Home owners who want the look of a log fire, without a chimney or room air drawn off for burning, need a gas fireplace heater built into a timber-framed wall. It is a direct vent, zero clearance type: sealed from the room, breathing outdoor air and warming the room. It goes into flat walls and across room corners, where every bit of floor it saves counts.

The owner lights it by remote or wall switch, also during a power cut, and wants the logs softly lit when no fire burns. The installer sets flame and draught once, with the fire sealed. Gas and electrical parts must be serviceable from the room after the wall is closed. A delayed ignition must vent and leave the front closed again. Hot glass must be guarded.

We expect to sell 1,200 a year. It is a middle-priced product: cost matters, after safety. The maker is a hearth-appliance firm with cutting, forming, machining, welding, tube work and finishing, and regular suppliers of castings, pressings, mouldings, refractories, glass, gas controls and electrical parts.

| Item | Target or limit |
|---|---|
| Width x height x depth | at most 1400 x 1200 x 700 mm |
| Clear view of the fire | at least 800 x 700 mm |
| Full heat input, natural gas | 42,000 to 52,000 Btu/h |
| Lowest heat input | at most 18,000 Btu/h |
| Mass, complete | at most 120 kg |
| Vent, upward | coaxial: 127 mm inner pipe; outer pipe fits over 203 mm, twist lock |
| Gas supply | 1/2 NPT, up to 14 inches of water |
| Electricity | 120 V, 60 Hz, at most 150 W |
| Timber | may touch back and floor |
| Wallboard | 1/2 or 5/8 inch, flush with the face |
| Standard | ANSI Z21.88 / CSA 2.33 |

# The design

**What the fire asks for**

Full heat is about 13.9 kW, or 0.36 litres of natural gas a second. At three times the theoretical air that means some 10 litres of outdoor air a second, driven only by warm flue gas, so passages must be wide. The other loads are the weight when carried, the pressure of a delayed ignition, and heat at the timber and the controls.

**A firebox inside a cool casing**

Timber may touch the back and floor, so a sealed firebox stands inside a separate casing. There is 94 mm of air below it, 55 mm behind its air duct and about 78 mm at the narrowest part of the sides. Two legs and two windowed stays are the main steel bridges. Room air enters under the glass, rises round the firebox and is turned out above the glass by a heat shield with 12 mm of ceramic-fibre felt on it.

Outdoor air could instead come down a jacket round the whole firebox. That needs a third skin of about 9 kg (1.3 m² at 0.91 mm) and cools the surfaces that should warm the room. I use one duct behind the firebox. Its inlet is 280 x 46 mm, or 12,900 mm², so 10 litres a second passes at 0.8 m/s. Slots in the burner base add up to 12,100 mm².

A rectangular casing would be simpler and within the width limit. Across a corner, its back corners would hold the face 1184 mm out. With sides tapering at 15 degrees it is 1078 mm, set by the access box. The taper earns its extra bends.

**Two burners for a low flame**

One burner would need its gas pressure cut from 3.5 to about 0.5 inches of water to reach 18,000 Btu/h, which leaves a weak jet to draw in primary air. Two burners, with a solenoid on the rear one, let the modulating valve stop at 1.7 inches.

The orifices are 2.25 and 2.45 mm, together 8.69 mm². At 3.5 inches the gas leaves at about 49 m/s; with a discharge coefficient of 0.85 that is 0.36 l/s, or 47,000 Btu/h. The front burner alone at 1.7 inches gives 47,000 x 0.46 x 0.70 = 15,000.

The burners are 25.4 mm stainless tubes with 3.2 mm ports every 8 mm. Both ends turn in to one pilot. Each mouth slides in the air box, because a tube some 770 mm long grows about 4 mm at 350 °C. Six pins locate the logs.

**Controls in the side space**

Putting the controls under the firebox is the obvious alternative. The slot below the glass, through which they would be serviced, is at most 36 mm high and the valve 56 mm, so the whole fire would have to rise, and the controls would stand in the room-air inlet. The right side already has 108 mm between firebox and casing, so they go there, on an access box 46 mm deep.

The valve's coils stay 54 mm from the burner wall, and no bracket joins the two. I estimate 60 °C at the valve with the wall at 200 °C, still to be tested. A bright shield covers the ignition module. A 280 x 180 mm opening in the burner wall, behind the right liner panel, gives access from the room.

Each gas tube is an L of 7.9 mm aluminium. Its upper end stands upright, so the valve lifts off without springing the tube. The straight ends are 26 and 118 mm, enough for the tube nuts to run back.

**A front that seals, vents and closes again**

A screwed frame would seal well, but gives a delayed ignition no way out. Six spring latches hold the glass instead: two above, two below and one at each side, because four would leave the 834 mm sides unheld. Each spring is compressed 45 mm at 1.86 N/mm, giving 84 N. Six give 502 N over 3.5 m of hollow gasket, or 0.14 N/mm, meant to squeeze the 9.5 mm bulb by 3 mm.

The glass lifts off its gasket when the springs reach 536 N over 0.765 m², which is 0.7 kPa. The springs have 30 mm of travel before their coils close. A hooked tool releases each latch with 95 N. A mesh screen hangs in front; it must be lifted before it can be drawn forward.

**Settings made with the fire sealed**

Two arms below the glass pull wires to the air shutters. Each arm swings 14 degrees either way on a 52 mm radius, moving its wire about 22 mm for 20 mm of shutter travel.

The flue damper turns 75 degrees and locks with a screw level with the slot above the glass. Its 112 mm blade in a 127.5 mm bore leaves about a quarter of the flue open at its most closed.

**Lifting it**

Liner and logs (11.6 kg) travel separately, so 97 kg hangs on two handles, 475 N each. The grip stands 14 mm outside the ears: 475 x 13.9 / 75 mm³ = 88 MPa in S355 steel 3 mm thick. The handle screws go into tapped bars on the stays, so the firebox is lifted directly.

**Materials and processes at 1,200 a year**

This volume doesn't pay for press tools. Nearly everything is sheet, laser cut or turret punched and bent, in four gauges.

- **Casing:** galvanised steel, 0.91 mm. The turret also draws collars round the holes for tapping screws, so these have more than bare sheet to grip.
- **Firebox, plenum and duct:** DC01 steel, 1.21 mm, welded and coated with heat-resistant paint. Flanges must be within reach of the electrodes.
- **Face and screen:** painted DC01, 0.91 mm.
- **Latch bars, damper, air box and shutters:** stainless 430.
- **Collars:** rolled from stainless strip. The flue collar is a flared socket; the intake collar has four dimpled lugs.
- **Burners and guides:** stainless tube, cut and bent, with ports drilled in a jig.
- **Handle grips:** steel tube, slit and welded on.
- **Orifices and holders:** brass, turned from bar.
- **Pads:** cut with a steel-rule die, so webs stay wider than the felt is thick.

The main bought parts are the glass, gaskets, mesh, logs, liner, catalyst, pilot, valves, flex line, module, lamps and fasteners.

**Order of assembly**

1. Weld the firebox with its plenum, duct, collars and brackets; fit the damper.
2. Weld legs and arm bracket to the casing floor, fit the arms and screw on the firebox.
3. Fit latches, lamps, catalyst, burner wall with gas tubes, air box, base and burners.
4. Add sides, back, face, shield, pads and top.
5. Lower the loaded access box on to the upright gas tubes, tighten, leak test and close the access panel.
6. Fit handles, liner, logs and glass; test; hang the screen.

**Check against the brief**

- **Size:** met. 1245 x 1086 x 625 mm with screen and screw heads; 1321 mm wide with the nailing tabs folded out.
- **Corner fitting:** met, with the face 1078 mm from the corner before framing gaps.
- **View:** met, 914 x 772 mm.
- **Heat input:** 47,000 and 15,000 Btu/h by calculation, against a rated 47,500 at full heat; to be tested.
- **Mass:** met, 108.5 kg with liner and logs.
- **Vent and gas connection:** met, with a 127.5 mm socket for the inner pipe, a 203 mm collar with four lugs for the outer one, and a 1/2 NPT inlet. The valve is rated at 1/2 psi, or 13.8 inches, which the trade calls 14.
- **Electricity:** met, 120 W, of which two lamps that light the logs take 70 W.
- **Wallboard:** met, with nailing tabs at the sides set back 13 and 16 mm. Along the top a lip, and the casing top's front with it, lies 20 mm behind the face, as 15.9 mm of board and 3.1 mm of screw head need 19 mm. At 12 mm, 5/8 inch board would have to be thinned by about 4 mm, and either board hollowed over two screw heads.
- **Settings with the fire sealed:** met for both shutters and the damper, though the damper needs a long screwdriver.
- **Service from the room:** met for valve, solenoid, burners, bulbs and lamp holders, and for the module if its leads unplug there, so its specification must still call for plugs. Screws driven from above the firebox would put the holders out of reach, so they are screwed from below through the 50 mm lamp windows, and about 140 mm of slack in the leads lets a holder hang below the roof. The gas enters by a plain flanged fitting, which has no moving parts to replace; a cock there would have its screws and supply pipe in the wall. Missed for the mains terminals, whose cover faces outward into the wall. The junction box must open towards the access panel, but it stands 50 mm below that panel's opening, so a place within reach has to be worked out.
- **Timber temperatures, delayed ignition, screen temperature, lighting in a power cut and the standard:** to be tested. The module has a receiver for the remote, and a harness for the wall switch and back-up cells.
- **Cost:** not costed; bought parts, material and labour have to be priced before release.

Some weak spots remain. A gas cock behind the access panel would be out of reach in an emergency, which needs the installer's cock outside. Each fire comes with one, to be fitted within reach in the room. The pane is expected to reach 230 °C, which a test must confirm. Tempered glass lasts only to about 250 °C, so the pane is glass-ceramic, which costs more. The gasket's stiffness is assumed, which stays open: the force that squeezes its bulb by 3 mm must be measured, and the latch springs matched to it, before release. The handles are flat sheet, whose 3 mm edge would be hard on the hands, so a slit 12 mm steel tube covers the edge the fingers bear on. They are for use only when the fire is cold. The instructions call for a lift truck, as 97 kg is too much for two people.

The model that follows still lacks a junction box that opens towards the access panel, and plugs in the module's specification. I hold its release for these, and for the gasket force and prices named above.

design.py (build123d, millimetres) builds the pieces and their assembly, and ends with product, the parts list, where each made piece names the folder of its shop programs. Its other words: bodies: what moves as one, the first standing still; joins: how the copies of a body hold; joints: a tree, each at 0 in the pose drawn; after: joints that move first; holds_by: the pair that keeps a setting, or hand, or load; stops: copies that meet at the end of a range; couples: gears, screws, belts and cables; springs: their two ends; cables: drawn only; order: each copy with the way it comes from, and how far; show: about six seconds of the product at work; set: formed after fitting; comes_out: pulls right out; in_place: wound, tied or threaded where it sits; yearly: how many are made in a year; spec: the ratings, loads, sizes and flows of such a product; turn: leaves its place by turning. Part 1 of 3:

FILE: design.py
"""Direct vent, zero clearance gas fireplace: 47,500 Btu/h on natural gas, 120 V."""
from math import cos, degrees, pi, radians, sin, tan

from build123d import *


# Sheet gauges (20, 18, 14 and 11), gaskets, and holes for fasteners
THIN, SHEET, PLATE, HEAVY = 0.91, 1.21, 1.9, 3.04
GASKET, GASKET_GAP = 2, 1.6  # free, and squeezed by the screws
CLEAR, PILOT_HOLE, RIVET_HOLE = 4.8, 3.2, 4.1
M4, M5, LOCK_SLOT = (4, 0.7), (5, 0.8), 6
CLINCH_M4, CLINCH_M5 = (4, 5.4, 7.9), (5, 6.4, 8.7)  # thread, hole, body
FLANGE, FOOT, SCREW_EDGE = 15, 18, 8
COLLAR_H = 0.9  # of the drawn holes that take tapping screws

# Casing
HEIGHT, DEPTH, CASE_HALF, KINK, TAPER = 1067, 610, 573, 181, 15
CASE_BACK, SIDE_END, BACK_LAP, FLOOR_FRONT = DEPTH - THIN, 596, 55, 28
PAN_SCREW_X, PAN_SCREW_Y, PAN_SCREW_Z, FLANGE_SLANTS = (-380, 0, 380), (60, 377), (SCREW_EDGE, HEIGHT - SCREW_EDGE), (40, 12)
BACK_SCREW_Y, BACK_SCREW_Z = 570, (78, 887)
LEAD_HOLE_D, LEAD_HOLE_Y, LEAD_HOLE_Z = 13, 406, 1035
VENT_Y, VENT_HOLE_D = 356, 226
KNOCKOUT_D, KNOCKOUT_X, KNOCKOUT_Y, KNOCKOUT_PCD, KNOCKOUT_SLIT, BRIDGE = 178, 274, 406, 190, 1, 3
HANDLE_Y, HANDLE_Z, HANDLE_W, HANDLE_H, HANDLE_LEAN, HANDLE_SCREW_PITCH = 355, 566, 165, 102, 10, 114
HANDLE_EAR, HANDLE_EAR_W, HANDLE_HOLE = 12, 30, 5.6
GRIP_D, GRIP_WALL, GRIP_L, GRIP_Z = 12, 1.5, 120, 80.2  # slit tube on the upper edge of a handle's window
TOOL_Y, TOOL_Z, TOOL_GRIP, TOOL_SHANK, TOOL_LUG, CLIP_H = 134, 966, (118, 86), (28, 259), (48, 102), 78
TOOL_TIP, TOOL_BARB, TOOL_TAPER = 5, 4, 110

# Face
FACE_W, LIP_TOP, LIP_Y, OPEN_W, OPEN_TOP, SILL_H = 1245, 1086, 21, 1038, 927, 38  # the lip clears 5/8 inch board and its screw heads
OUTER_RETURN, INNER_RETURN, SLOT_RETURN, LIP_SCREW_X = 51, 26, 13, 318
UPRIGHT_RIVET_X, UPRIGHT_RIVET_Z = 565, (178, 534, 890)
CORNER_RIVET_X, HEADER_RIVET_Z, HEADER_RIVET_X = (529, 613), (936, 1051), (-381, 0, 381)
TAB_H, TAB_HOLE_Y, TAB_HOLE_PITCH, SLIT = 66, 42, 44, 2
TABS = ((281, 13), (347, 16), (847, 16), (913, 13))  # height and set-back, for 1/2 and 5/8 inch wallboard

# Barrier screen
SCREEN_W, SCREEN_H, SCREEN_Z, SCREEN_PROUD, RAIL_W, MESH_T = 1020, 874, 477, 11, 36, 0.5
STUD_Y, STUD_Z = 13, (140, 760)
STUD_D, STUD_NECK, STUD_COLLAR, STUD_GROOVE, STUD_HEAD, STUD_TAIL = 9.525, 5, 4, 11, 2, 7
STUD_CONE = (7.5, 4.8)  # diameter and length of the cone that centres the screen
HOOK_SLOT, HOOK_DROP, HOOK_SLOPE = 8, 5.5, 77  # an upright seat, left by lifting the screen steeply

# Heat shield and insulation
SHIELD_Z, SHIELD_FLANGE_END, SHIELD_RIVET_Y, SHIELD_RIVET_Z, PAD_T = 975, 530, 386, 957, 12

# Firebox
FIRE_HALF, FIRE_FRONT, FIRE_BACK, FIRE_LOW, FIRE_HIGH = 492, 64, 493, 95, 887
FIRE_Z, HEARTH, CEILING = (FIRE_LOW + FIRE_HIGH) / 2, FIRE_LOW + SHEET, FIRE_HIGH - SHEET
LEG_X, LEG_Y, LEG_L, LEG_W, LEG_SCREW_PITCH, LEDGE_L, LEDGE_LIP = 355, 285, 430, 28, 360, 55, (4, 3)
STAY_W, STAY_H, STAY_WINDOW, BACKING = 140, 80, (60, 44), (4.763, 50.8, 134)
DUCT_W, DUCT_DEPTH, DUCT_LOW, INLET_H, INLET_Z = 300, 60, 105, 46, 136
PLENUM_FRONT, PLENUM_TOP = 230, 1029
PLENUM_L = FIRE_BACK + DUCT_DEPTH - PLENUM_FRONT
CATALYST, CATALYST_H, CATALYST_CELLS, CATALYST_PLAY = 150, 25, 10, 1
LINER_T, LINER_TOP, LINER_PLAY, LINER_POCKET, LINER_CLIP_Y, LINER_CLIP = 25, 800, 1, 12, 220, (40, 24)

# Collars, for 5 x 8 inch coaxial vent pipe: its 127 inner pipe goes into the flue collar, its outer pipe over the intake collar
FLUE_BORE, FLUE_TOP, FLARE_D, FLARE_H, FLUE_LAP, INTAKE_D, SEAM_GAP = 127.5, 1075, 134, 8, 13, 203, 0.2
VENT_LUG_D, VENT_LUG_H, VENT_LUG_Z = 8, 2.5, 14  # four dimples for the pipe's twist lock
FLUE_H, FLUE_D, INTAKE_H = FLUE_TOP - FIRE_HIGH, FLUE_BORE + 2 * THIN, HEIGHT - PLENUM_TOP

# Damper
DAMPER_Z, DAMPER_D, DAMPER_SWING, SHAFT_D, SHAFT_L, SHAFT_HOLE, QUADRANT_R = 957, 112, 75, 6.35, 206, 6.6, 40

# Glass and latches
VIEW, FRAME, RIM, PANE_T, SEAL_T, SEAL_W = (914, 772), (984, 834), (989, 839), 5, 2.5, 20
BULB_D, BULB_FITTED, BULB_INSET = 9.5, 6.5, 12  # the gasket's hollow bulb: free, squeezed by the latches, and from the pane's edge
PANE, FRAME_DEPTH = tuple(size - 2 * (SHEET + SEAL_T) for size in FRAME), PANE_T + 2 * (SHEET + SEAL_T)
FRAME_Y = FIRE_FRONT - SHEET - BULB_FITTED + SEAL_T + SHEET - FRAME_DEPTH
PANE_TAB, PANE_TAB_X, PANE_TAB_Z = (20, 9), (-440, 440), (-250, 250)
CATCH_X, CATCH_W, CATCH_LIP, CATCH_PLAY, CATCH_NOTCH, GLASS_RISE = LEG_X + LEG_W / 2, 30, 6, 34, (34, 4.5), 7
HOOK_PITCH, HOOK_W, HOOK_H, HOOK_BARB = 90, 40, 7, 3.5
LATCH_X, LATCH_Y, LATCH_RISE, LATCH_W, LATCH_TAIL, LATCH_PULL, LATCH_RETURN, LATCH_SWING = 250, 170, 25, 165, 16, 6, 8, 6
LATCH_RAILS, LATCH_TONGUE, LATCH_EYE, RAMP_L, RAMP_SLOPE = (10, 28), (40, 32), (24, 8), 20, 40
LATCH_SLOT, LATCH_BRACKET, SIDE_BRACKET = (LATCH_TAIL + 0.8, PLATE + 0.8), (84, 80, 39), (56, 56)
SIDE_LATCH_X = FIRE_HIGH + LATCH_RISE - FIRE_Z + (FRAME[0] - FRAME[1]) / 2  # as far outside the frame as the upper latches
SPRING_D, SPRING_WIRE, SPRING_COILS, SPRING_FREE, SPRING_FITTED, PIN_D, PIN_L = 22, 2.2, 14, 110, 65, 3, 20

# Accent lamps
LAMP_X, LAMP_Y, LAMP_WINDOW, LAMP_GLASS, LAMP_GLASS_T, BEZEL, BEZEL_SCREW_PITCH = 140, 150, 50, 64, 3, 96, 80
LAMP_BRACKET_H, HOLDER_H, HOLDER_EAR, HOLDER_SCREW_PITCH, HOLDER_BUSH = 58, 12, 4, 26, (11.5, 5)
LEAD_LOOP = ((-40, 30), (-70, 15), (-40, 0))  # slack beyond each lamp, to draw its holder out through the window
LEAD_CLIP_X, LEAD_CLIP_Y, LEAD_CLIP_BORE, LEAD_CLIP_W, LEAD_CLIP_REACH = (500, 250, 0), 185, 6, 12.7, 11

# Gas train, along the firebox's right wall: x outward from it, y rearward along it
WALL_IN = -2 * SHEET - GASKET_GAP
WALL_Y, WALL_Z, WALL_SIZE, WALL_LAP = 240, 291, (364, 352), 22
PANEL_Z, PANEL_SIZE, PANEL_LAP = 330, (316, 216), 18
JET_Y, JET_Z, JET_BORES = (190, 250), 185, (2.25, 2.45)
GAS_Z, GAS_ENTRY_Y, GAS_BORE, ENTRY_HOLE = 286, 401, 12, 32
ENTRY_AF, ENTRY_TIP, ENTRY_FACE, ENTRY_MOUTH, ENTRY_FLANGE, ENTRY_SCREW_PITCH = 27, -40, 30, 48, (70, 34, 8), 52
FLARE, FLARE_L, FLARE_GRIP, FLEX_D, FLEX_BORE, FLEX_R, FLEX_REACH = (15.9, 1.411), 12, 10, 12.7, 9.5, 26, 56  # 3/8 inch SAE flare
NPT_3_8, NPT_1_2, NPS_1_4, NUT_THREAD, JET_THREAD = (17.1, 1.411), (21.3, 1.814), (13.7, 1.411), (12.7, 1.058), (8, 1)
HOLDER_AF, HOLDER_HEX, HOLDER_NOSE, SPIGOT, SOCKET, SOCKET_D, SEAT_D, HOLDER_BORE = 19.05, 8, 16, 12, 8, 8.1, 9.6, 7
JET_AF, JET_HEX, JET_SHANK, JET_TAPPED, JET_BORE, JET_LAND = 11.112, 7, 10, 12, 4, 3
NOSE_RELIEF, SPIGOT_RELIEF, JET_RELIEF, STUD_RELIEF, THREAD_LEAD = (11.8, 2.15), (11.2, 2.15), (6.6, 1.5), (3, 1.5), 0.7
TUBE_D, TUBE_WALL, TUBE_R, NUT_GRIP = 7.938, 0.8, 25, 8
NPT_1_4, OUTLET_D, OUTLET_L, TUBE_ELBOW, TUBE_ELBOW_LEG = (13.7, 1.411), 20, 20, 16, 24
VALVE_Y, VALVE_Z, VALVE, VALVE_SCREW_PITCH, PIPE_GRIP, SOLENOID_BODY, COIL_H = 325, 340, (60, 90, 56), 50, 10, 26, 26
VALVE_STAND, VALVE_FOOT = 16, 42  # the valve stands off the cool access box, on a foot this far below it
MODULATOR_D, MODULATOR_H = 24, 20
VALVE_FLOAT, VALVE_LIFT = 2, 11  # it settles on the gas tubes within its foot's slots, and is lifted this far off them
BUSH_Y, BUSH_Z, BUSH_D = 340, 151, 16
PILOT_LINES = ((-5.5, 2.5), (0, 6.35), (5.5, 2.5))  # place and diameter of igniter lead, gas tube and flame rod lead

# Burners
BURNER_D, BURNER_WALL, BURNER_R, BURNER_MOUTH, BURNER_NECK = 25.4, 1.2, 76, -45, 85
BURNER_Y, BURNER_TURNS, BURNER_CORNER, BURNER_END = (150, 360), ((35, 45), (-25, -45)), -250, -325
PORT_D, PORT_PITCH, PORT_START, PORT_END = 3.2, 8, 170, 6
BASE_Z, BASE_FRONT, BASE_HALF, BASE_GAP, AIR_SLOT, AIR_SLOT_PITCH = 165, 95, 452, 14, (108, 14), 120
BASE_SCREW_X, PILOT_AT, PILOT_SCREW_X, PILOT_PITCH, PILOT_PLATE = (120, 250), (-310, 255), (32, 57), 15, (90, 22, 5)
LOG_PINS, LOG_PIN_D, LOG_PIN_L = ((-150, 255), (150, 255), (-140, 424), (140, 424), (-370, 135), (370, 135)), 7.938, 25
EMBERS = ((0, 255, 215, 58, 45), (-370, 135, 55, 32, 78), (370, 135, 55, 32, 78))  # centre, half axes, height
LOGS = (((-290, 424, 35), (290, 424, 42), 78), ((-375, 135, 98), (-120, 255, 62), 52), ((375, 135, 98), (110, 255, 62), 52),
        ((-60, 215, 58), (-190, 424, 98), 56), ((50, 215, 58), (200, 424, 104), 56), ((-270, 345, 128), (130, 345, 138), 60),
        ((-250, 170, 112), (-60, 380, 188), 44), ((240, 175, 112), (40, 380, 192), 44), ((190, 424, 60), (290, 436, 230), 42),
        ((-10, 205, 52), (-15, 365, 185), 36), ((-230, 424, 55), (-310, 420, 175), 34))  # ends, diameter

# Air shutters
TRAY_Z, TRAY_W, TRAY_END, AIR_BOX_W, AIR_BOX_FACE, AIR_BOX_TOP = 140, 144, -125, 120, -65, 215
SHUTTER_W, SHUTTER_TAIL, SHUTTER_EYE, SHUTTER_TRAVEL, SHUTTER_WINDOW, WIRE_D = 44, 16, -150, 20, 36, 1.6
GUIDE_D, GUIDE_WALL, GUIDE_R, GUIDE_START, GUIDE_SLOPE, GUIDE_DROP = 4.763, 1.2, 50, -176, 25, 70
STOP_X, STOP_Z, STOP_D, STOP_CLIP = (-402, -492), 52, 7, (6, 12, 0.7)
ARM_Z, ARM_TAIL, ARM_SWING, ARM_LOCK_Y, ARM_TIP_Y, ARM_BRACKET = 42, 52, 14, 38, 18, (220, 108)

# Access box and wiring, placed like the gas train
BOX_Y, BOX_Z, BOX_SIZE, BOX_DEPTH, BOX_SCREW_PITCH = 287, 234, (366, 304), 46, 300
JUNCTION_Y, JUNCTION_Z, JUNCTION, JUNCTION_DEPTH, COVER_SCREW_PITCH = 385, 150, (110, 80), 38, 90
MODULE_Y, MODULE_Z, MODULE, MODULE_EAR, MODULE_SCREW_PITCH, POLE_PITCH = 205, 248, (30, 120, 80), 4, 150, 12
MODULE_SHIELD, LUG_T, LOCK_WASHER_T = (38, 130, 84), 0.8, 0.5
HARNESS_Y = 180  # where the low-voltage harness leaves the box's floor, for the wall switch and its back-up cells
CONDUIT_HOLE, GLAND_BORE, GLAND_TAIL, GLAND_NUT = 22.2, 6, 8, (27, 4)  # 1/2 inch trade size

MID, LOW, HIGH = Align.CENTER, Align.MIN, Align.MAX
STANDING, HANGING = (MID, MID, LOW), (MID, MID, HIGH)
UP, DOWN, FRONT, REAR, LEFT, RIGHT = (0, 0, 1), (0, 0, -1), (0, -1, 0), (0, 1, 0), (-1, 0, 0), (1, 0, 0)
SLOPE = tan(radians(TAPER))
OUT, ALONG = Vector(RIGHT).rotate(Axis.Z, TAPER), Vector(REAR).rotate(Axis.Z, TAPER)
BAY = Pos(FIRE_HALF, FIRE_FRONT) * Rot(0, 0, TAPER)
CASE_X = (BAY.inverse() * Pos(CASE_HALF, KINK)).position.X
BOX_X = CASE_X + BOX_DEPTH
GAS_X, FLARE_X = BOX_X - SHEET - VALVE_STAND - VALVE[0] / 2, BOX_X - SHEET - ENTRY_FACE + ENTRY_TIP
OUTLET_X = GAS_X - SOLENOID_BODY / 2 - OUTLET_L
TUBE_X = OUTLET_X + PIPE_GRIP - TUBE_ELBOW_LEG
AIR_Y = sum(JET_Y) / 2


def point(place, *xyz):
    return (place * Pos(*xyz)).position


def seat(where, way):
    """Place of a fastener whose head bears at a point and looks one way."""
    return Plane(where, z_dir=way).location


def pair(seats):
    """The seats, and their mirror images on the left."""
    flip = lambda v: (-v.X, v.Y, v.Z)
    return seats + [seat(flip(s.position), flip(Plane(s).z_dir)) for s in seats]


def on_side(y, z, out=0):
    """Seat on the casing's right side."""
    return seat((CASE_HALF - max(y - KINK, 0) * SLOPE, y, z), OUT if y > KINK else RIGHT) * Pos(0, 0, out)


def round_plate(x, z, size, lap, columns, rows):
    """Evenly spaced seats round a plate inside the firebox's right wall."""
    return [seat(point(BAY, x, WALL_Y + (i / (columns - 1) - 0.5) * (size[0] - lap), z + (j / (rows - 1) - 0.5) * (size[1] - lap)), -OUT)
            for i in range(columns) for j in range(rows) if i in (0, columns - 1) or j in (0, rows - 1)]


def behind(seats, grip):
    """Places of the nuts, this far under the seats."""
    return [at * Pos(0, 0, -grip) * Rot(180, 0, 0) for at in seats]


def both_sides(at):
    """A place on a right wall that tapers, and its match on the left."""
    x, y, z = at.position
    return [Pos(x, y, z) * Rot(0, 0, TAPER), Pos(-x, y, z) * Rot(0, 0, 180 - TAPER)]


def burner_line(n):
    """Corners of a burner's centre line, from its mouth in the air box to its closed end."""
    mouth, neck = (point(BAY, x, JET_Y[n], JET_Z) for x in (BURNER_MOUTH, BURNER_MOUTH - BURNER_NECK))
    y, (first, last) = BURNER_Y[n], (tan(radians(a)) for a in BURNER_TURNS[n])
    return [mouth, neck, Vector(neck.X - (neck.Y - y) / first, y, JET_Z), Vector(BURNER_CORNER, y, JET_Z),
            Vector(BURNER_END, y + (BURNER_CORNER - BURNER_END) * last, JET_Z)]


# Where the pieces stand
TOP_AT, BACK_AT, SIDE_AT = Pos(0, 0, HEIGHT) * Rot(0, 180, 0), Pos(0, CASE_BACK), Pos(CASE_HALF, 0)
UPRIGHT_AT, HEADER_AT, SHIELD_AT = Pos(OPEN_W / 2, 0), Pos(0, 0, OPEN_TOP), Pos(0, 0, SHIELD_Z) * Rot(0, 180, 0)
HANDLES, LINER_CLIPS = both_sides(on_side(HANDLE_Y, HANDLE_Z)), both_sides(BAY * Pos(-SHEET, LINER_CLIP_Y, LINER_TOP + LINER_PLAY))
LINER_AT = Pos(0, FIRE_FRONT, BASE_Z)
STAYS = [at * Pos(-CASE_X, 0, -HANDLE_EAR) for at in HANDLES]
GRIP_AT = Rot(0, HANDLE_LEAN, 0) * Pos(HEAVY / 2, 0, GRIP_Z)  # on a handle
CLIP_AT = Pos(-CASE_HALF, TOOL_Y, TOOL_Z) * Rot(0, 0, 180)
SCREEN_AT, GLASS_AT = Pos(0, -SCREEN_PROUD, SCREEN_Z), Pos(0, FRAME_Y, FIRE_Z)
FLOOR_AT, ROOF_AT = Pos(0, FIRE_FRONT, FIRE_LOW), Pos(0, FIRE_FRONT, FIRE_HIGH) * Rot(0, 180, 0)
LEGS = [Pos(LEG_X, LEG_Y, THIN), Pos(-LEG_X, LEG_Y, THIN) * Rot(0, 0, 180)]
PLENUM_AT, CATALYST_AT, DAMPER_AT = Pos(0, VENT_Y, FIRE_HIGH), Pos(0, VENT_Y, CEILING), Pos(0, PLENUM_FRONT, DAMPER_Z)
LATCHES = [Pos(x, LATCH_Y, z) * Rot(0, turn, 0) for z, turn in ((FIRE_HIGH + LATCH_RISE, 0), (FIRE_LOW - LATCH_RISE, 180))
           for x in (-LATCH_X, LATCH_X)] + [Pos(s * SIDE_LATCH_X, LATCH_Y, FIRE_Z) * Rot(0, s * 90, 0) for s in (-1, 1)]
LAMPS = [Pos(x, LAMP_Y, FIRE_HIGH) for x in (-LAMP_X, LAMP_X)]
LEAD_CLIPS = [Pos(x, LEAD_CLIP_Y, SHIELD_Z - 2 * THIN - LEAD_CLIP_BORE / 2) for x in LEAD_CLIP_X]
BEZEL_Z = -SHEET - 2 * GASKET_GAP - LAMP_GLASS_T - SHEET
SUNK = (GASKET - GASKET_GAP) / 2
WALL_AT, PANEL_AT = BAY * Pos(WALL_IN, WALL_Y, WALL_Z), BAY * Pos(WALL_IN - GASKET_GAP - SHEET, WALL_Y, PANEL_Z)
JETS = [BAY * Pos(WALL_IN + SHEET, y, JET_Z) * Rot(0, 90, 0) for y in JET_Y]
OUTLETS = [BAY * Pos(OUTLET_X, y, VALVE_Z) * Rot(0, -90, 0) for y in JET_Y]
TUBE_ELBOWS = [BAY * Pos(TUBE_X, y, VALVE_Z) * Rot(180, 0, 0) for y in JET_Y]
TUBE_NUTS = [j * Pos(0, 0, HOLDER_HEX + SPIGOT) for j in JETS] + [e * Pos(0, 0, TUBE_ELBOW / 2 + SPIGOT) for e in TUBE_ELBOWS]
VALVE_AT, ELBOW_AT, FLEX_AT = BAY * Pos(GAS_X, VALVE_Y, VALVE_Z), BAY * Pos(GAS_X, GAS_ENTRY_Y, VALVE_Z), BAY * Pos(FLARE_X, GAS_ENTRY_Y, GAS_Z)
ENTRY_AT = FLEX_AT * Pos(-ENTRY_TIP, 0) * Rot(0, 90, 180)
SHELF_AT = BAY * Pos(BOX_X - SHEET, VALVE_Y, VALVE_Z)
BASE_AT, TRAY_AT = Pos(0, BASE_FRONT, BASE_Z), BAY * Pos(0, AIR_Y, TRAY_Z)
CAPS = [Plane(line[-1], x_dir=line[-1] - line[-2], z_dir=UP).location for line in map(burner_line, (0, 1))]
STOPS = [point(BAY, x, y, ARM_Z) for x, y in zip(STOP_X, JET_Y)]
ARMS = [Pos(s) * Pos(0, -ARM_TAIL) for s in STOPS]
ARM_BRACKET_AT = Pos(0, FLOOR_FRONT, THIN)
WIRE_Z = TRAY_Z + SHEET + WIRE_D
GUIDE_BEND_X = [x + (WIRE_Z - STOP_Z) / tan(radians(GUIDE_SLOPE)) for x in STOP_X]
BOX_AT, JUNCTION_AT = BAY * Pos(CASE_X, BOX_Y, BOX_Z), BAY * Pos(BOX_X - SHEET, JUNCTION_Y, JUNCTION_Z)
COVER_AT, MODULE_AT = JUNCTION_AT * Pos(SHEET, 0), BAY * Pos(BOX_X - SHEET, MODULE_Y, MODULE_Z)

BLOCK_AT = JUNCTION_AT * Pos(SHEET - JUNCTION_DEPTH, -15) * Rot(0, 90, 0)
EARTH_AT = JUNCTION_AT * Pos(SHEET - JUNCTION_DEPTH, 22, -12) * Rot(0, 90, 0)
HARNESS_AT = BOX_AT * Pos(BOX_DEPTH / 2, HARNESS_Y - BOX_Y, -BOX_SIZE[1] / 2) * Rot(180, 0, 0)
GLANDS = [COVER_AT * Pos(THIN, 0) * Rot(0, 90, 0), HARNESS_AT]

# Where the fasteners sit
SCREWS = {
    **{name: pair([on_side(y, z, THIN) for y in PAN_SCREW_Y]) + [seat((x, DEPTH, z), REAR) for x in PAN_SCREW_X]
       for name, z in zip(("floor", "top"), PAN_SCREW_Z)},
    "back": pair([on_side(BACK_SCREW_Y, z) for z in BACK_SCREW_Z]),
    "leg": pair([Pos(LEG_X, LEG_Y + s * LEG_SCREW_PITCH / 2, HEARTH) for s in (-1, 1)]),
    "catalyst": pair([seat((CATALYST / 2 + 13, VENT_Y + s * CATALYST / 3, CEILING - SHEET), DOWN) for s in (-1, 1)]),
    "wall": round_plate(WALL_IN, WALL_Z, WALL_SIZE, WALL_LAP, 4, 4),
    "liner": [at * Pos(-SHEET, 0, LINER_CLIP[1] - SCREW_EDGE) * Rot(0, -90, 0) for at in LINER_CLIPS],
    "tray": [TRAY_AT * Pos(AIR_BOX_FACE / 2, s * (TRAY_W + FOOT) / 2, HEARTH + SHEET - TRAY_Z) for s in (-1, 1)],
    "base foot": pair([Pos(BASE_SCREW_X[0], BASE_FRONT - FOOT / 2 - 1, HEARTH + SHEET)]),
    "base back": pair([seat((BASE_SCREW_X[1], FIRE_BACK - 2 * SHEET, BASE_Z + FLANGE), FRONT)]),
    "burner": [c * Pos(12, 0, BASE_Z + SHEET - JET_Z) for c in CAPS],
    "box": [BOX_AT * Pos(SHEET, i * BOX_SCREW_PITCH / 2, j * (BOX_SIZE[1] + FOOT) / 2) * Rot(0, 90, 0) for i in (-1, 1) for j in (-1, 1)],
    "block": [BLOCK_AT * Pos(s * 18, 0, 3) for s in (-1, 1)],
    "cover": [COVER_AT * Pos(THIN, s * COVER_SCREW_PITCH / 2) * Rot(0, 90, 0) for s in (-1, 1)],
}
RIVETS = {
    "upright": pair([seat((UPRIGHT_RIVET_X, 0, z), FRONT) for z in UPRIGHT_RIVET_Z]),
    "corner": pair([seat((x, -THIN, z), FRONT) for x in CORNER_RIVET_X for z in HEADER_RIVET_Z]),
    "header": [seat((x, -THIN, HEADER_RIVET_Z[0]), FRONT) for x in HEADER_RIVET_X],
    "shield": pair([on_side(SHIELD_RIVET_Y, SHIELD_RIVET_Z)]),
    "clip": [Pos(x, LEAD_CLIP_Y - LEAD_CLIP_REACH, SHIELD_Z) for x in LEAD_CLIP_X],
}
M4_SCREWS = {
    "holder": [lamp * Pos(0, s * HOLDER_SCREW_PITCH / 2, LAMP_BRACKET_H - SHEET - HOLDER_EAR) * Rot(180, 0, 0)
               for lamp in LAMPS for s in (-1, 1)],
    "valve": [VALVE_AT * Pos(VALVE[0] / 2 + PLATE, s * VALVE_SCREW_PITCH / 2) * Rot(0, 90, 0) for s in (-1, 1)],
    "bracket": [SHELF_AT * Pos(-PLATE, s * VALVE_SCREW_PITCH / 2, -VALVE_FOOT) * Rot(0, -90, 0) for s in (-1, 1)],
    "inlet": [ENTRY_AT * Pos(s * ENTRY_SCREW_PITCH / 2, 0, ENTRY_FACE + SHEET) for s in (-1, 1)],
    "panel": round_plate(WALL_IN - GASKET_GAP - SHEET, PANEL_Z, PANEL_SIZE, PANEL_LAP, 4, 3),
    "pilot": [Pos(*PILOT_AT, BASE_Z) * Pos(x, 0) for x in PILOT_SCREW_X],
    "module": [MODULE_AT * Pos(-MODULE_EAR - THIN, s * MODULE_SCREW_PITCH / 2) * Rot(0, -90, 0) for s in (-1, 1)],
    "earth": [EARTH_AT * Pos(0, 0, LUG_T + LOCK_WASHER_T)],
    "lip": pair([seat((LIP_SCREW_X, LIP_Y - THIN, HEIGHT + SCREW_EDGE), FRONT)]),
}
LOCKS = {"damper": [seat((0, PLENUM_FRONT - PLATE, DAMPER_Z - QUADRANT_R), FRONT)],
         "arms": [Pos(s.X, ARM_LOCK_Y, ARM_Z + PLATE) for s in STOPS]}
HANDLE_SCREWS = [h * Pos(HEAVY, s * HANDLE_SCREW_PITCH / 2, -HANDLE_EAR) * Rot(0, 90, 0) for h in HANDLES for s in (-1, 1)]
BEZEL_SCREWS = [lamp * Pos(i * BEZEL_SCREW_PITCH / 2, j * BEZEL_SCREW_PITCH / 2, BEZEL_Z) * Rot(180, 0, 0)
                for lamp in LAMPS for i in (-1, 1) for j in (-1, 1)]
STUDS = pair([seat((OPEN_W / 2, STUD_Y, z), LEFT) for z in STUD_Z])
MODULE_NUTS = behind(M4_SCREWS["module"], THIN + MODULE_EAR + SHEET) + behind(M4_SCREWS["bracket"], PLATE + SHEET) + behind([EARTH_AT], SHEET)
BEZEL_NUTS, PANEL_NUTS = behind(BEZEL_SCREWS, -BEZEL_Z), behind(M4_SCREWS["panel"], 2 * SHEET + GASKET_GAP)
HOLDER_NUTS = behind(M4_SCREWS["holder"], HOLDER_EAR + SHEET)
M4_NUTS = behind(STUDS, THIN) + behind(M4_SCREWS["lip"], 2 * THIN)


def flat(groups):
    return sum(groups.values(), [])


def bent(t, *line):
    """Section of sheet t thick that lies left of a line; each corner is bent to an inside radius of t."""
    line = [Vector(p) for p in line]
    normals = [(b - a).normalized().rotate(Axis.Z, 90) for a, b in zip(line, line[1:])]
    other = [p + (m + n) * t / (1 + m.dot(n)) for p, m, n in zip(line, normals[:1] + normals, normals + normals[-1:])]
    radii = [2 * t if m.cross(n).Z > 0 else t for m, n in zip(normals, normals[1:])]
    with BuildSketch() as section:
        with BuildLine():
            FilletPolyline(*line, radius=radii)
            FilletPolyline(*other, radius=[3 * t - r for r in radii])
            Line(line[0], other[0])
            Line(line[-1], other[-1])
        make_face()
    return section.sketch


def hat(t, width, height, foot=FOOT):
    """Top-hat section that stands on its feet."""
    right = [(width / 2, height), (width / 2, t), (width / 2 + foot, t)]
    return bent(t, *right[::-1], *[(-x, y) for x, y in right])


def flange(a, b, t, height, slants=None):
    """Flange on the edge from a to b of a plate that lies to its left, open at both corners."""
    a, b, gap = Vector(a), Vector(b), 3 * t
    along, end = (b - a).normalized(), (b - a).length - gap
    out = along.rotate(Axis.Z, -90)
    with BuildPart() as p:
        with BuildSketch(Plane(b, x_dir=out, z_dir=-along).offset(gap)):
            add(bent(t, (-gap, 0), (0, 0), (0, height)))
        extrude(amount=end - gap)
        if slants:
            with BuildSketch(Plane(a, x_dir=along, z_dir=out)):
                Polygon((gap, 0), (end, 0), (end, gap), (end - slants[1], height), (gap + slants[0], height), (gap, gap), align=None)
            extrude(amount=-gap, mode=Mode.INTERSECT)
    return p.part


def pierce(seats, d, at=Location()):
    """Holes at these seats in the piece being built, which stands at a place."""
    with Locations(*[at.inverse() * s for s in seats]):
        Cylinder(d / 2, 10, mode=Mode.SUBTRACT)


def draw_holes(seats, at, depth=0, t=THIN):
    """Drawn holes for tapping screws in the piece being built, whose outer face lies so deep under the seats."""
    with Locations(*[at.inverse() * s * Pos(0, 0, -depth - t) for s in seats]):
        Cylinder((PILOT_HOLE + t) / 2, COLLAR_H, align=HANGING)
    pierce(seats, PILOT_HOLE, at)


def lock_slot(radius, start, end):
    """Slot in the sketch being drawn, whose ends meet the lock screw at these angles from -y."""
    play = degrees((LOCK_SLOT - M5[0]) / 2 / radius)
    SlotArc(Edge.make_circle(radius, start_angle=start + play - 90, end_angle=end - play - 90), LOCK_SLOT, mode=Mode.SUBTRACT)


def hexagon(across, height, z=0):
    with BuildSketch(Plane.XY.offset(z)) as s:
        RegularPolygon(across / 2, 6, major_radius=False)
    extrude(s.sketch, amount=height)


def turned(*profile):
    """Solid of revolution about z, from (radius, z) corners."""
    with BuildPart() as p:
        with BuildSketch(Plane.XZ):
            Polygon(*profile, align=None)
        revolve(axis=Axis.Z)
    return p.part


def rod(d, length):
    return turned((0, 0), (d / 2, 0), (d / 2, length), (0, length))


def sleeve(d, bore, length):
    return turned((bore / 2, 0), (d / 2, 0), (d / 2, length), (bore / 2, length))


def threaded_end(thread, length, relief):
    """Shank that stands on z = 0, chamfered at its tip and relieved at its root."""
    r, (core, width), lead = thread[0] / 2, relief, THREAD_LEAD * thread[1]
    return turned((0, 0), (core / 2, 0), (core / 2, width), (r, width), (r, length - lead), (r - lead, length), (0, length))


def tube(corners, d, wall, radius):
    with BuildPart() as p:
        with BuildLine() as path:
            FilletPolyline(*corners, radius=radius)
        with BuildSketch(Plane(corners[0], z_dir=Vector(corners[1]) - Vector(corners[0]))):
            Circle(d / 2)
            Circle(d / 2 - wall, mode=Mode.SUBTRACT)
        sweep(path=path.line)
    return p.part


def casing_plan(out, front, back=None):
    """Corners of a plan that lies so far outside the casing's sides and back."""
    half, kink, back = CASE_HALF + out, KINK + out * tan(radians(TAPER / 2)), back or CASE_BACK + out
    right = [(half, front), (half, kink), (half - (back - kink) * SLOPE, back)]
    return right + [(-x, y) for x, y in right[::-1]]


def firebox_plan(inset, front=0):
    """Corners of a plan that lies so far inside the firebox's outer faces; y runs from the rim."""
    right = [(FIRE_HALF - inset / OUT.X - y * SLOPE, y) for y in (front, FIRE_BACK - FIRE_FRONT - inset)]
    return right + [(-x, y) for x, y in right[::-1]]


# ---------------------------------------------------------------- casing
def casing_pan(front):
    rim = casing_plan(THIN, front)
    with BuildPart() as p:
        with BuildSketch():
            Polygon(*casing_plan(-THIN, front), align=None)
        extrude(amount=THIN)
        for a, b, slants in zip(rim, rim[1:], (None, FLANGE_SLANTS, None, FLANGE_SLANTS[::-1], None)):
            add(flange(a, b, THIN, FLANGE, slants))
    return p.part


def knockouts():
    """Slits round the two slugs that stay in until 7 inch warm-air ducts are fitted."""
    with BuildSketch() as s:
        with Locations((-KNOCKOUT_X, KNOCKOUT_Y), (KNOCKOUT_X, KNOCKOUT_Y)):
            Circle(KNOCKOUT_D / 2)
            Circle(KNOCKOUT_D / 2 - KNOCKOUT_SLIT, mode=Mode.SUBTRACT)
            with PolarLocations(KNOCKOUT_D / 2, 4):
                Rectangle(3 * KNOCKOUT_SLIT, BRIDGE, mode=Mode.SUBTRACT)
    return s.sketch


def make_casing_floor():
    with BuildPart() as p:
        add(casing_pan(FLOOR_FRONT))
        pierce(SCREWS["floor"], CLEAR)
    return p.part


def make_casing_top():
    with BuildPart() as p:
        add(casing_pan(LIP_Y + 3 * THIN))
        add(flange((-CASE_HALF, LIP_Y + THIN), (CASE_HALF, LIP_Y + THIN), THIN, HEIGHT - LIP_TOP))
        with BuildSketch():
            with Locations((0, VENT_Y)):
                Circle(VENT_HOLE_D / 2)
            add(knockouts())
            with Locations((-KNOCKOUT_X, KNOCKOUT_Y), (KNOCKOUT_X, KNOCKOUT_Y)), PolarLocations(KNOCKOUT_PCD / 2, 4, 45):
                Circle(PILOT_HOLE / 2)
        extrude(amount=THIN, mode=Mode.SUBTRACT)
        pierce(SCREWS["top"], CLEAR, TOP_AT)
        pierce(M4_SCREWS["lip"], CLEAR, TOP_AT)
    return p.part


def casing_side():
    with BuildPart() as p:
        with BuildSketch(Plane.XY.offset(2 * THIN)):
            add(bent(THIN, (-FOOT, THIN), (0, THIN), (0, KINK), ((KINK - SIDE_END) * SLOPE, SIDE_END)))
        extrude(amount=HEIGHT - 4 * THIN)
        draw_holes([on_side(y, z) for y in PAN_SCREW_Y for z in PAN_SCREW_Z], SIDE_AT)
        pierce(SCREWS["back"], CLEAR, SIDE_AT)
        pierce(HANDLE_SCREWS, HANDLE_HOLE, SIDE_AT)
        pierce(RIVETS["upright"] + RIVETS["shield"], RIVET_HOLE, SIDE_AT)
        pierce([on_side(LEAD_HOLE_Y, LEAD_HOLE_Z)], LEAD_HOLE_D, SIDE_AT)
    return p.part


def make_left_side():
    return casing_side().mirror(Plane.YZ)


def make_right_side():
    with BuildPart() as p:
        add(casing_side())
        with Locations(SIDE_AT.inverse() * BOX_AT):  # opening behind the access box, high enough to lift the valve
            Box(10, BOX_SIZE[0] - 2 * SCREW_EDGE, BOX_SIZE[1] - SCREW_EDGE, mode=Mode.SUBTRACT)
        draw_holes(SCREWS["box"], SIDE_AT, SHEET)
    return p.part


def make_casing_back():
    half = casing_plan(-THIN, 0, CASE_BACK)[2][0]
    tip = half + BACK_LAP * SLOPE
    with BuildPart() as p:
        with BuildSketch(Plane.XY.offset(2 * THIN)):
            add(bent(THIN, (tip, -BACK_LAP), (half, 0), (-half, 0), (-tip, -BACK_LAP)))
        extrude(amount=HEIGHT - 4 * THIN)
        draw_holes([seat((x, DEPTH, z), REAR) for x in PAN_SCREW_X for z in PAN_SCREW_Z] + SCREWS["back"], BACK_AT, THIN)
    return p.part


def make_heat_shield():
    rim, back, depth = casing_plan(-THIN, 0, SHIELD_FLANGE_END), casing_plan(-THIN, 0)[2:4], SHIELD_Z - OPEN_TOP - 3
    with BuildPart() as p:
        with BuildSketch():
            Polygon(*casing_plan(-3 * THIN, 2 * THIN), align=None)
            with Locations((-CASE_HALF, 0), (CASE_HALF, 0)):  # clear of the uprights
                Rectangle(2 * CASE_HALF - OPEN_W + 10, 2 * INNER_RETURN + 12, mode=Mode.SUBTRACT)
            with Locations((0, PLENUM_FRONT - 1)):
                Rectangle(DUCT_W + 4, PLENUM_L + 7, align=(MID, LOW), mode=Mode.SUBTRACT)
            add(knockouts(), mode=Mode.SUBTRACT)
        extrude(amount=THIN)
        for a, b in (rim[1:3], back, rim[3:5]):
            add(flange(a, b, THIN, 2 * FLANGE))
        add(flange((5 - OPEN_W / 2, 0), (OPEN_W / 2 - 5, 0), THIN, depth))
        pierce(RIVETS["header"] + RIVETS["shield"] + RIVETS["clip"], RIVET_HOLE, SHIELD_AT)
    return p.part


def make_side_insulation():
    corners = casing_plan(-2 * THIN, INNER_RETURN + 6)[:3]
    with BuildPart() as p:  # the two meet round the plenum; they are cut through only where a warm-air duct is fitted
        with BuildSketch():
            Polygon((0, corners[0][1]), *corners, (0, corners[2][1]), align=None)
            with Locations((0, PLENUM_FRONT + PLENUM_L / 2)):
                Rectangle(DUCT_W + 4, PLENUM_L + 2, mode=Mode.SUBTRACT)
        extrude(amount=PAD_T / 2, both=True)
    return p.part


def make_centre_insulation():
    with BuildPart() as p:
        with BuildSketch():
            with Locations((0, PLENUM_FRONT - VENT_Y)):
                Rectangle(DUCT_W, PLENUM_L, align=(MID, LOW))
            Circle(VENT_HOLE_D / 2, mode=Mode.SUBTRACT)  # the vent pipe passes down to the plenum
        extrude(amount=PAD_T)
    return p.part


def make_handle():
    lean = Plane.YZ.rotated((0, HANDLE_LEAN, 0))
    up = lambda s: (s * sin(radians(HANDLE_LEAN)), s * cos(radians(HANDLE_LEAN)))
    with BuildPart() as p:
        with BuildSketch(lean) as grip:
            with Locations((0, 1)):
                Rectangle(HANDLE_W, HANDLE_H - 4, align=(MID, LOW))
            fillet(grip.vertices(), 3)
            with BuildSketch(mode=Mode.SUBTRACT) as window:
                with Locations((0, 12)):
                    Rectangle(HANDLE_W - 38, 64, align=(MID, LOW))
                chamfer(window.vertices().group_by(Axis.Y)[0], 12)
        extrude(amount=HEAVY)
        with BuildSketch(Plane.XZ):  # bent-back top edge, long enough for the brake
            x, z = up(HANDLE_H)
            add(bent(HEAVY, (x - 10, z + 12), (x, z), up(HANDLE_H - 6)))
        extrude(amount=HANDLE_W / 2 - 6, both=True)
        with BuildSketch(*[Plane.XZ.offset(s * HANDLE_SCREW_PITCH / 2) for s in (-1, 1)]):  # ears, widened to bear a pull
            add(bent(HEAVY, up(4), (0, 0), (0, -HANDLE_EAR - 9)))
        extrude(amount=HANDLE_EAR_W / 2, both=True)
        fillet(p.edges().filter_by(Axis.X).group_by(Axis.Z)[0], 10)
        pierce(HANDLE_SCREWS, HANDLE_HOLE, HANDLES[0])
    return p.part


def make_handle_grip():
    with BuildPart() as p:  # slit along its top
        with BuildSketch(Plane.XZ):
            Circle(GRIP_D / 2)
            Circle(GRIP_D / 2 - GRIP_WALL, mode=Mode.SUBTRACT)
            Rectangle(HEAVY + 0.1, GRIP_D, align=(MID, LOW), mode=Mode.SUBTRACT)
        extrude(amount=GRIP_L / 2, both=True)
    return p.part


def make_latch_tool():
    with BuildPart() as p:
        with BuildSketch(Plane.YZ):
            RectangleRounded(*TOOL_GRIP, 16, align=(MID, LOW))
            with Locations((0, 18)):
                RectangleRounded(TOOL_GRIP[0] - 36, TOOL_GRIP[1] - 38, 3, align=(MID, LOW), mode=Mode.SUBTRACT)
            Rectangle(*TOOL_SHANK, align=(MID, HIGH))
            with Locations((0, -TOOL_LUG[1])):
                SlotOverall(TOOL_LUG[0], 12)
            edge, end = TOOL_SHANK[0] / 2, -TOOL_SHANK[1]  # slender tip, whose barb goes into a latch bar's eye
            throat, barb = TOOL_TIP - edge, TOOL_TIP + TOOL_BARB - edge
            Polygon((barb, end), (edge, end), (edge, end + TOOL_TAPER), (throat, end + TOOL_TAPER / 3), (throat, end + TOOL_TIP),
                    (barb, end + TOOL_TIP + 1), align=None, mode=Mode.SUBTRACT)
        extrude(amount=PLATE)
    return p.part


def make_tool_clip():
    with BuildPart() as p:
        with BuildSketch(Plane.XY.rotated((0, 0, -90))):
            add(hat(THIN, TOOL_LUG[0] + 5, 7, 8))
        extrude(amount=-CLIP_H)
    return p.part

# ---------------------------------------------------------------- face
def make_right_upright():
    width = (FACE_W - OPEN_W) / 2
    with BuildPart() as p:
        with BuildSketch():
            add(bent(THIN, (0, INNER_RETURN), (0, 0), (width, 0), (width, OUTER_RETURN)))
        extrude(amount=HEIGHT - 2 * THIN)
        with BuildSketch(Plane.YZ.offset(width)):  # nailing tabs: slit above and below, perforated where they fold out
            for z, y in TABS:
                with Locations((y, z - TAB_H / 2), (y, z + TAB_H / 2)):
                    Rectangle(OUTER_RETURN, SLIT, align=(LOW, MID))
                with Locations((y, z)), GridLocations(0, TAB_H / 3, 1, 3):
                    Rectangle(SLIT, TAB_H / 3 - 5, align=(LOW, MID))
                with Locations((TAB_HOLE_Y, z)), GridLocations(0, TAB_HOLE_PITCH, 1, 2):
                    Circle(CLEAR / 2)
        extrude(amount=-THIN, mode=Mode.SUBTRACT)
        pierce(RIVETS["upright"] + RIVETS["corner"] + STUDS, RIVET_HOLE, UPRIGHT_AT)
    return p.part


def make_left_upright():
    return make_right_upright().mirror(Plane.YZ)

def make_header():
    top, low = HEIGHT - OPEN_TOP, 2 * THIN
    with BuildPart() as p:
        with BuildSketch(Plane.YZ):
            add(bent(THIN, (LIP_Y - THIN, LIP_TOP - OPEN_TOP), (LIP_Y - THIN, top), (-THIN, top), (-THIN, low)))
        extrude(amount=FACE_W / 2, both=True)
        with BuildSketch(Plane.YZ):  # return over the opening
            add(bent(THIN, (-THIN, FLANGE), (-THIN, 0), (SLOT_RETURN, 0)))
        extrude(amount=OPEN_W / 2 - 0.5, both=True)
        pierce(RIVETS["corner"] + RIVETS["header"], RIVET_HOLE, HEADER_AT)
        pierce(M4_SCREWS["lip"], CLEAR, HEADER_AT)
    return p.part


def make_sill():
    with BuildPart() as p:
        with BuildSketch(Plane.YZ):
            add(bent(THIN, (SLOT_RETURN, SILL_H), (0, SILL_H), (0, 0), (INNER_RETURN, 0)))
        extrude(amount=OPEN_W / 2, both=True)
    return p.part


def make_screen_rail():
    with BuildPart() as p:
        with BuildSketch(Plane.YZ):
            add(bent(THIN, (SCREEN_PROUD, 0), (0, 0), (0, -RAIL_W)))
        extrude(amount=SCREEN_W / 2, both=True)
    return p.part


def make_right_stile():
    hooks, half = [(STUD_Y + SCREEN_PROUD, z - SCREEN_Z) for z in STUD_Z], HOOK_SLOT / 2
    with BuildPart() as p:
        with BuildSketch():
            add(bent(THIN, (-RAIL_W, THIN), (0, THIN), (0, SCREEN_PROUD + 2)))
        extrude(amount=SCREEN_H / 2 - 2 * THIN, both=True)
        with BuildSketch(Plane.YZ):  # ears that hook over the studs
            with Locations(*hooks):
                RectangleRounded(2 * STUD_Y + 2, 76, 2)
                with Locations((0, STUD_NECK / 2 - half)):
                    Circle(half, mode=Mode.SUBTRACT)
                Polygon((-half, STUD_NECK / 2 - half), (-half, -50), (half + 50 - HOOK_DROP, -50), (half, -HOOK_DROP),
                        (half, STUD_NECK / 2 - half), align=None, mode=Mode.SUBTRACT)
        extrude(amount=-THIN)
    return p.part


def make_left_stile():
    return make_right_stile().mirror(Plane.YZ)


def make_screen_mesh():
    with BuildPart() as p:  # woven wire, drawn as a plain sheet
        Box(SCREEN_W - RAIL_W, MESH_T, SCREEN_H - RAIL_W, align=(MID, LOW, MID))
        with Locations(*[(0, 0, s * (SCREEN_H - 1.5 * RAIL_W) / 2) for s in (-1, 1)]):  # hems that lie on the rails
            Box(SCREEN_W - 2 * RAIL_W - 2, THIN, RAIL_W / 2, align=(MID, HIGH, MID))
    return p.part


def make_screen_stud():
    with BuildPart() as p:
        Cylinder(STUD_D / 2, STUD_COLLAR + STUD_GROOVE + STUD_HEAD, align=STANDING)
        with Locations((0, 0, STUD_COLLAR)):
            add(sleeve(STUD_D, STUD_NECK, STUD_GROOVE), mode=Mode.SUBTRACT)
            Cone(STUD_CONE[0] / 2, STUD_NECK / 2, STUD_CONE[1], align=STANDING)
        add(threaded_end(M4, STUD_TAIL, STUD_RELIEF), rotation=(180, 0, 0))
    return p.part


# ---------------------------------------------------------------- firebox and vent
def make_firebox_wrap():
    at = Pos(0, FIRE_FRONT, FIRE_LOW)
    with BuildPart() as p:
        with BuildSketch():
            add(bent(SHEET, *firebox_plan(0, SHEET * OUT.Y)))
        extrude(amount=FIRE_HIGH - FIRE_LOW)
        with Locations(at.inverse() * WALL_AT):
            Box(20, WALL_SIZE[0] - 2 * WALL_LAP, WALL_SIZE[1] - 2 * WALL_LAP, mode=Mode.SUBTRACT)
        with Locations(at.inverse() * Pos(0, FIRE_BACK, INLET_Z)):  # combustion air inlet
            Box(DUCT_W - 20, 10, INLET_H, mode=Mode.SUBTRACT)
        draw_holes(SCREWS["wall"], at, SHEET + GASKET_GAP, SHEET)
        draw_holes(SCREWS["base back"] + SCREWS["liner"], at, SHEET, SHEET)
    return p.part


def firebox_pan():
    rim = firebox_plan(SHEET)
    with BuildPart() as p:
        with BuildSketch():
            Polygon(*firebox_plan(3 * SHEET), align=None)
        extrude(amount=SHEET)
        for a, b in zip(rim, rim[1:]):
            add(flange(a, b, SHEET, FLANGE))
    return p.part


def make_firebox_floor():
    slope = radians(GUIDE_SLOPE)
    with BuildPart() as p:
        add(firebox_pan())
        with BuildSketch():  # the shutter guides pass through at a slant
            for x, y in zip(GUIDE_BEND_X, JET_Y):
                with Locations(FLOOR_AT.inverse() * BAY * Pos(x - (WIRE_Z - FIRE_LOW - SHEET / 2) / tan(slope), y, FIRE_LOW)):
                    SlotOverall(GUIDE_D / sin(slope) + SHEET / tan(slope) + 0.1, GUIDE_D + 0.1)
        extrude(amount=SHEET, mode=Mode.SUBTRACT)
        pierce(SCREWS["leg"], CLEAR, FLOOR_AT)
        pierce(SCREWS["tray"] + SCREWS["base foot"], PILOT_HOLE, FLOOR_AT)
    return p.part


def make_firebox_roof():
    with BuildPart() as p:
        add(firebox_pan())
        with BuildSketch():
            with Locations((0, VENT_Y - FIRE_FRONT)):
                Circle(FLUE_BORE / 2)
            with Locations((0, LAMP_Y - FIRE_FRONT)), GridLocations(2 * LAMP_X, 0, 2, 1):
                Rectangle(LAMP_WINDOW, LAMP_WINDOW)
        extrude(amount=SHEET, mode=Mode.SUBTRACT)
        pierce(SCREWS["catalyst"], PILOT_HOLE, ROOF_AT)
        pierce(BEZEL_NUTS, CLINCH_M4[1], ROOF_AT)
    return p.part


def make_firebox_rim():
    with BuildPart() as p:
        with BuildSketch(Plane.XZ):
            RectangleRounded(*RIM, 3)
            Rectangle(*VIEW, mode=Mode.SUBTRACT)
            with GridLocations(2 * CATCH_X, RIM[1], 2, 2):  # above, they centre the glass by its catches; below, they clear the ledges
                Rectangle(CATCH_NOTCH[0], 2 * CATCH_NOTCH[1], mode=Mode.SUBTRACT)
        extrude(amount=SHEET)
    return p.part


def make_firebox_leg():
    half, height = LEG_W / 2, FIRE_LOW - THIN
    with BuildPart() as p:
        with BuildSketch(Plane.XZ):
            add(bent(SHEET, (-half - 20, 0), (half, 0), (half, height), (-half, height)))
        extrude(amount=LEG_L / 2 + LEDGE_L, both=True)
        with Locations((0, 0, FIRE_Z - FRAME[1] / 2 - THIN)):  # the glass frame stands on this ledge, behind a lip
            with GridLocations(0, LEG_L + LEDGE_L - LEDGE_LIP[0], 1, 2):
                Box(2 * LEG_W, LEDGE_L - LEDGE_LIP[0], height, align=STANDING, mode=Mode.SUBTRACT)
            with Locations((0, 0, LEDGE_LIP[1])), GridLocations(0, LEG_L + LEDGE_L, 1, 2):
                Box(2 * LEG_W, LEDGE_L, height, align=STANDING, mode=Mode.SUBTRACT)
        pierce(SCREWS["leg"], PILOT_HOLE, LEGS[0])
    return p.part


def make_firebox_stay():
    with BuildPart() as p:  # ties the firebox to the casing, behind a handle
        with BuildSketch(Plane.XY.rotated((0, 0, -90))):
            add(hat(SHEET, STAY_W, CASE_X - THIN))
        extrude(amount=STAY_H / 2, both=True)
        with BuildSketch(Plane.XZ), Locations((CASE_X / 2, 0)):  # windows that keep heat from the casing
            RectangleRounded(*STAY_WINDOW, 10)
        extrude(amount=STAY_W, both=True, mode=Mode.SUBTRACT)
        pierce([s * Pos(0, 0, -HEAVY) for s in HANDLE_SCREWS], HANDLE_HOLE, STAYS[0])
    return p.part


def make_handle_backing():
    with BuildPart() as p:
        Box(*BACKING)
        with Locations(Rot(0, 90, 0)), GridLocations(HANDLE_SCREW_PITCH, 0, 2, 1):
            Hole(M5[0] / 2)
    return p.part


def make_air_plenum():
    half, top = DUCT_W / 2, PLENUM_TOP - FIRE_HIGH
    front, back = PLENUM_FRONT - VENT_Y, FIRE_BACK + DUCT_DEPTH - SHEET - VENT_Y
    with BuildPart() as p:
        with BuildSketch(Plane.XZ.offset(-front - 2 * SHEET)):
            add(hat(SHEET, DUCT_W, top))
        extrude(amount=front - back + 4 * SHEET)
        with Locations((0, FIRE_BACK - VENT_Y - 2, 0)):  # the feet end where the duct begins
            Box(2 * DUCT_W, DEPTH, 2 * SHEET + 1, align=(MID, LOW, LOW), mode=Mode.SUBTRACT)
        with BuildSketch(Plane.YZ):
            add(bent(SHEET, (back, top - FOOT), (back, top), (front, top), (front, 0)))
        extrude(amount=half - 2 * SHEET, both=True)
        with Locations((0, 0, top)):
            Hole(INTAKE_D / 2 - THIN)
        pierce([seat(DAMPER_AT.position, FRONT)], SHAFT_HOLE + 1, PLENUM_AT)
        pierce(LOCKS["damper"], CLINCH_M5[1], PLENUM_AT)
    return p.part


def make_air_duct():
    half, top = DUCT_W / 2 + SHEET, PLENUM_TOP - DUCT_LOW - 2 * SHEET
    with BuildPart() as p:
        with BuildSketch(Plane.XY.offset(2 * SHEET)):
            add(hat(SHEET, 2 * half, DUCT_DEPTH))
        extrude(amount=top - 2 * SHEET)
        with Locations((0, 0, FIRE_HIGH - DUCT_LOW - 1)):  # above the firebox only the sides go on
            Box(2 * DUCT_W, 2 * SHEET + 1, DEPTH, align=(MID, LOW, LOW), mode=Mode.SUBTRACT)
        with BuildSketch(Plane.YZ):
            add(bent(SHEET, (0, 0), (DUCT_DEPTH, 0), (DUCT_DEPTH, FOOT)))
        extrude(amount=half - 2 * SHEET, both=True)
    return p.part


def make_flue_collar():
    r, neck, mouth = FLUE_BORE / 2, FLUE_H - FLARE_H, FLARE_D / 2 - THIN
    with BuildPart() as p:  # a socket with a flared mouth
        add(turned((r, 0), (r + THIN, 0), (r + THIN, neck), (mouth + THIN, FLUE_H), (mouth, FLUE_H), (r, neck)))
        with BuildSketch():  # lap seam
            Circle(r + 2 * THIN)
            Circle(r, mode=Mode.SUBTRACT)
            Rectangle(FLUE_D, FLUE_LAP, align=(HIGH, MID), mode=Mode.INTERSECT)
        extrude(amount=neck)
        with Locations(Pos(0, 0, DAMPER_Z - FIRE_HIGH) * Rot(90, 0, 0)):
            Cylinder(SHAFT_HOLE / 2, 2 * FLUE_D, mode=Mode.SUBTRACT)
    return p.part


def make_intake_collar(dimpled=True):
    r = VENT_LUG_D / 2
    with BuildPart() as p:
        add(sleeve(INTAKE_D, INTAKE_D - 2 * THIN, INTAKE_H))
        Box(SEAM_GAP, INTAKE_D, HEIGHT, align=(MID, HIGH, LOW), mode=Mode.SUBTRACT)  # welded seam
        if dimpled:
            with Locations(*[Rot(0, 0, a) * Pos(INTAKE_D / 2 + VENT_LUG_H - r, 0, VENT_LUG_Z) for a in range(45, 360, 90)]):
                Sphere(r)
                Sphere(r - THIN, mode=Mode.SUBTRACT)
            Cylinder(INTAKE_D / 2 - THIN, INTAKE_H, align=STANDING, mode=Mode.SUBTRACT)
    return p.part


def make_damper_shaft():
    return rod(SHAFT_D, SHAFT_L)


def make_damper_blade():
    return rod(DAMPER_D, SHEET)  # smaller than the flue, so that it never seals


def make_damper_quadrant():
    margin = 11
    with BuildPart() as p:
        with BuildSketch(Plane.XZ):
            Circle(QUADRANT_R + margin)
            with Locations((-margin, margin)):
                RectangleRounded(3 * QUADRANT_R, 3 * QUADRANT_R, 5, align=(LOW, HIGH), mode=Mode.INTERSECT)
            lock_slot(QUADRANT_R, 0, DAMPER_SWING)
            Circle(SHAFT_D / 2 + 0.05, mode=Mode.SUBTRACT)
        extrude(amount=PLATE)
        with BuildSketch(Plane.XY.offset(-QUADRANT_R + 6)):  # finger tab
            add(bent(PLATE, (-margin + 1, 0), (-margin - 3 * PLATE, 0), (-margin - 3 * PLATE, -20)))
        extrude(amount=22)
    return p.part
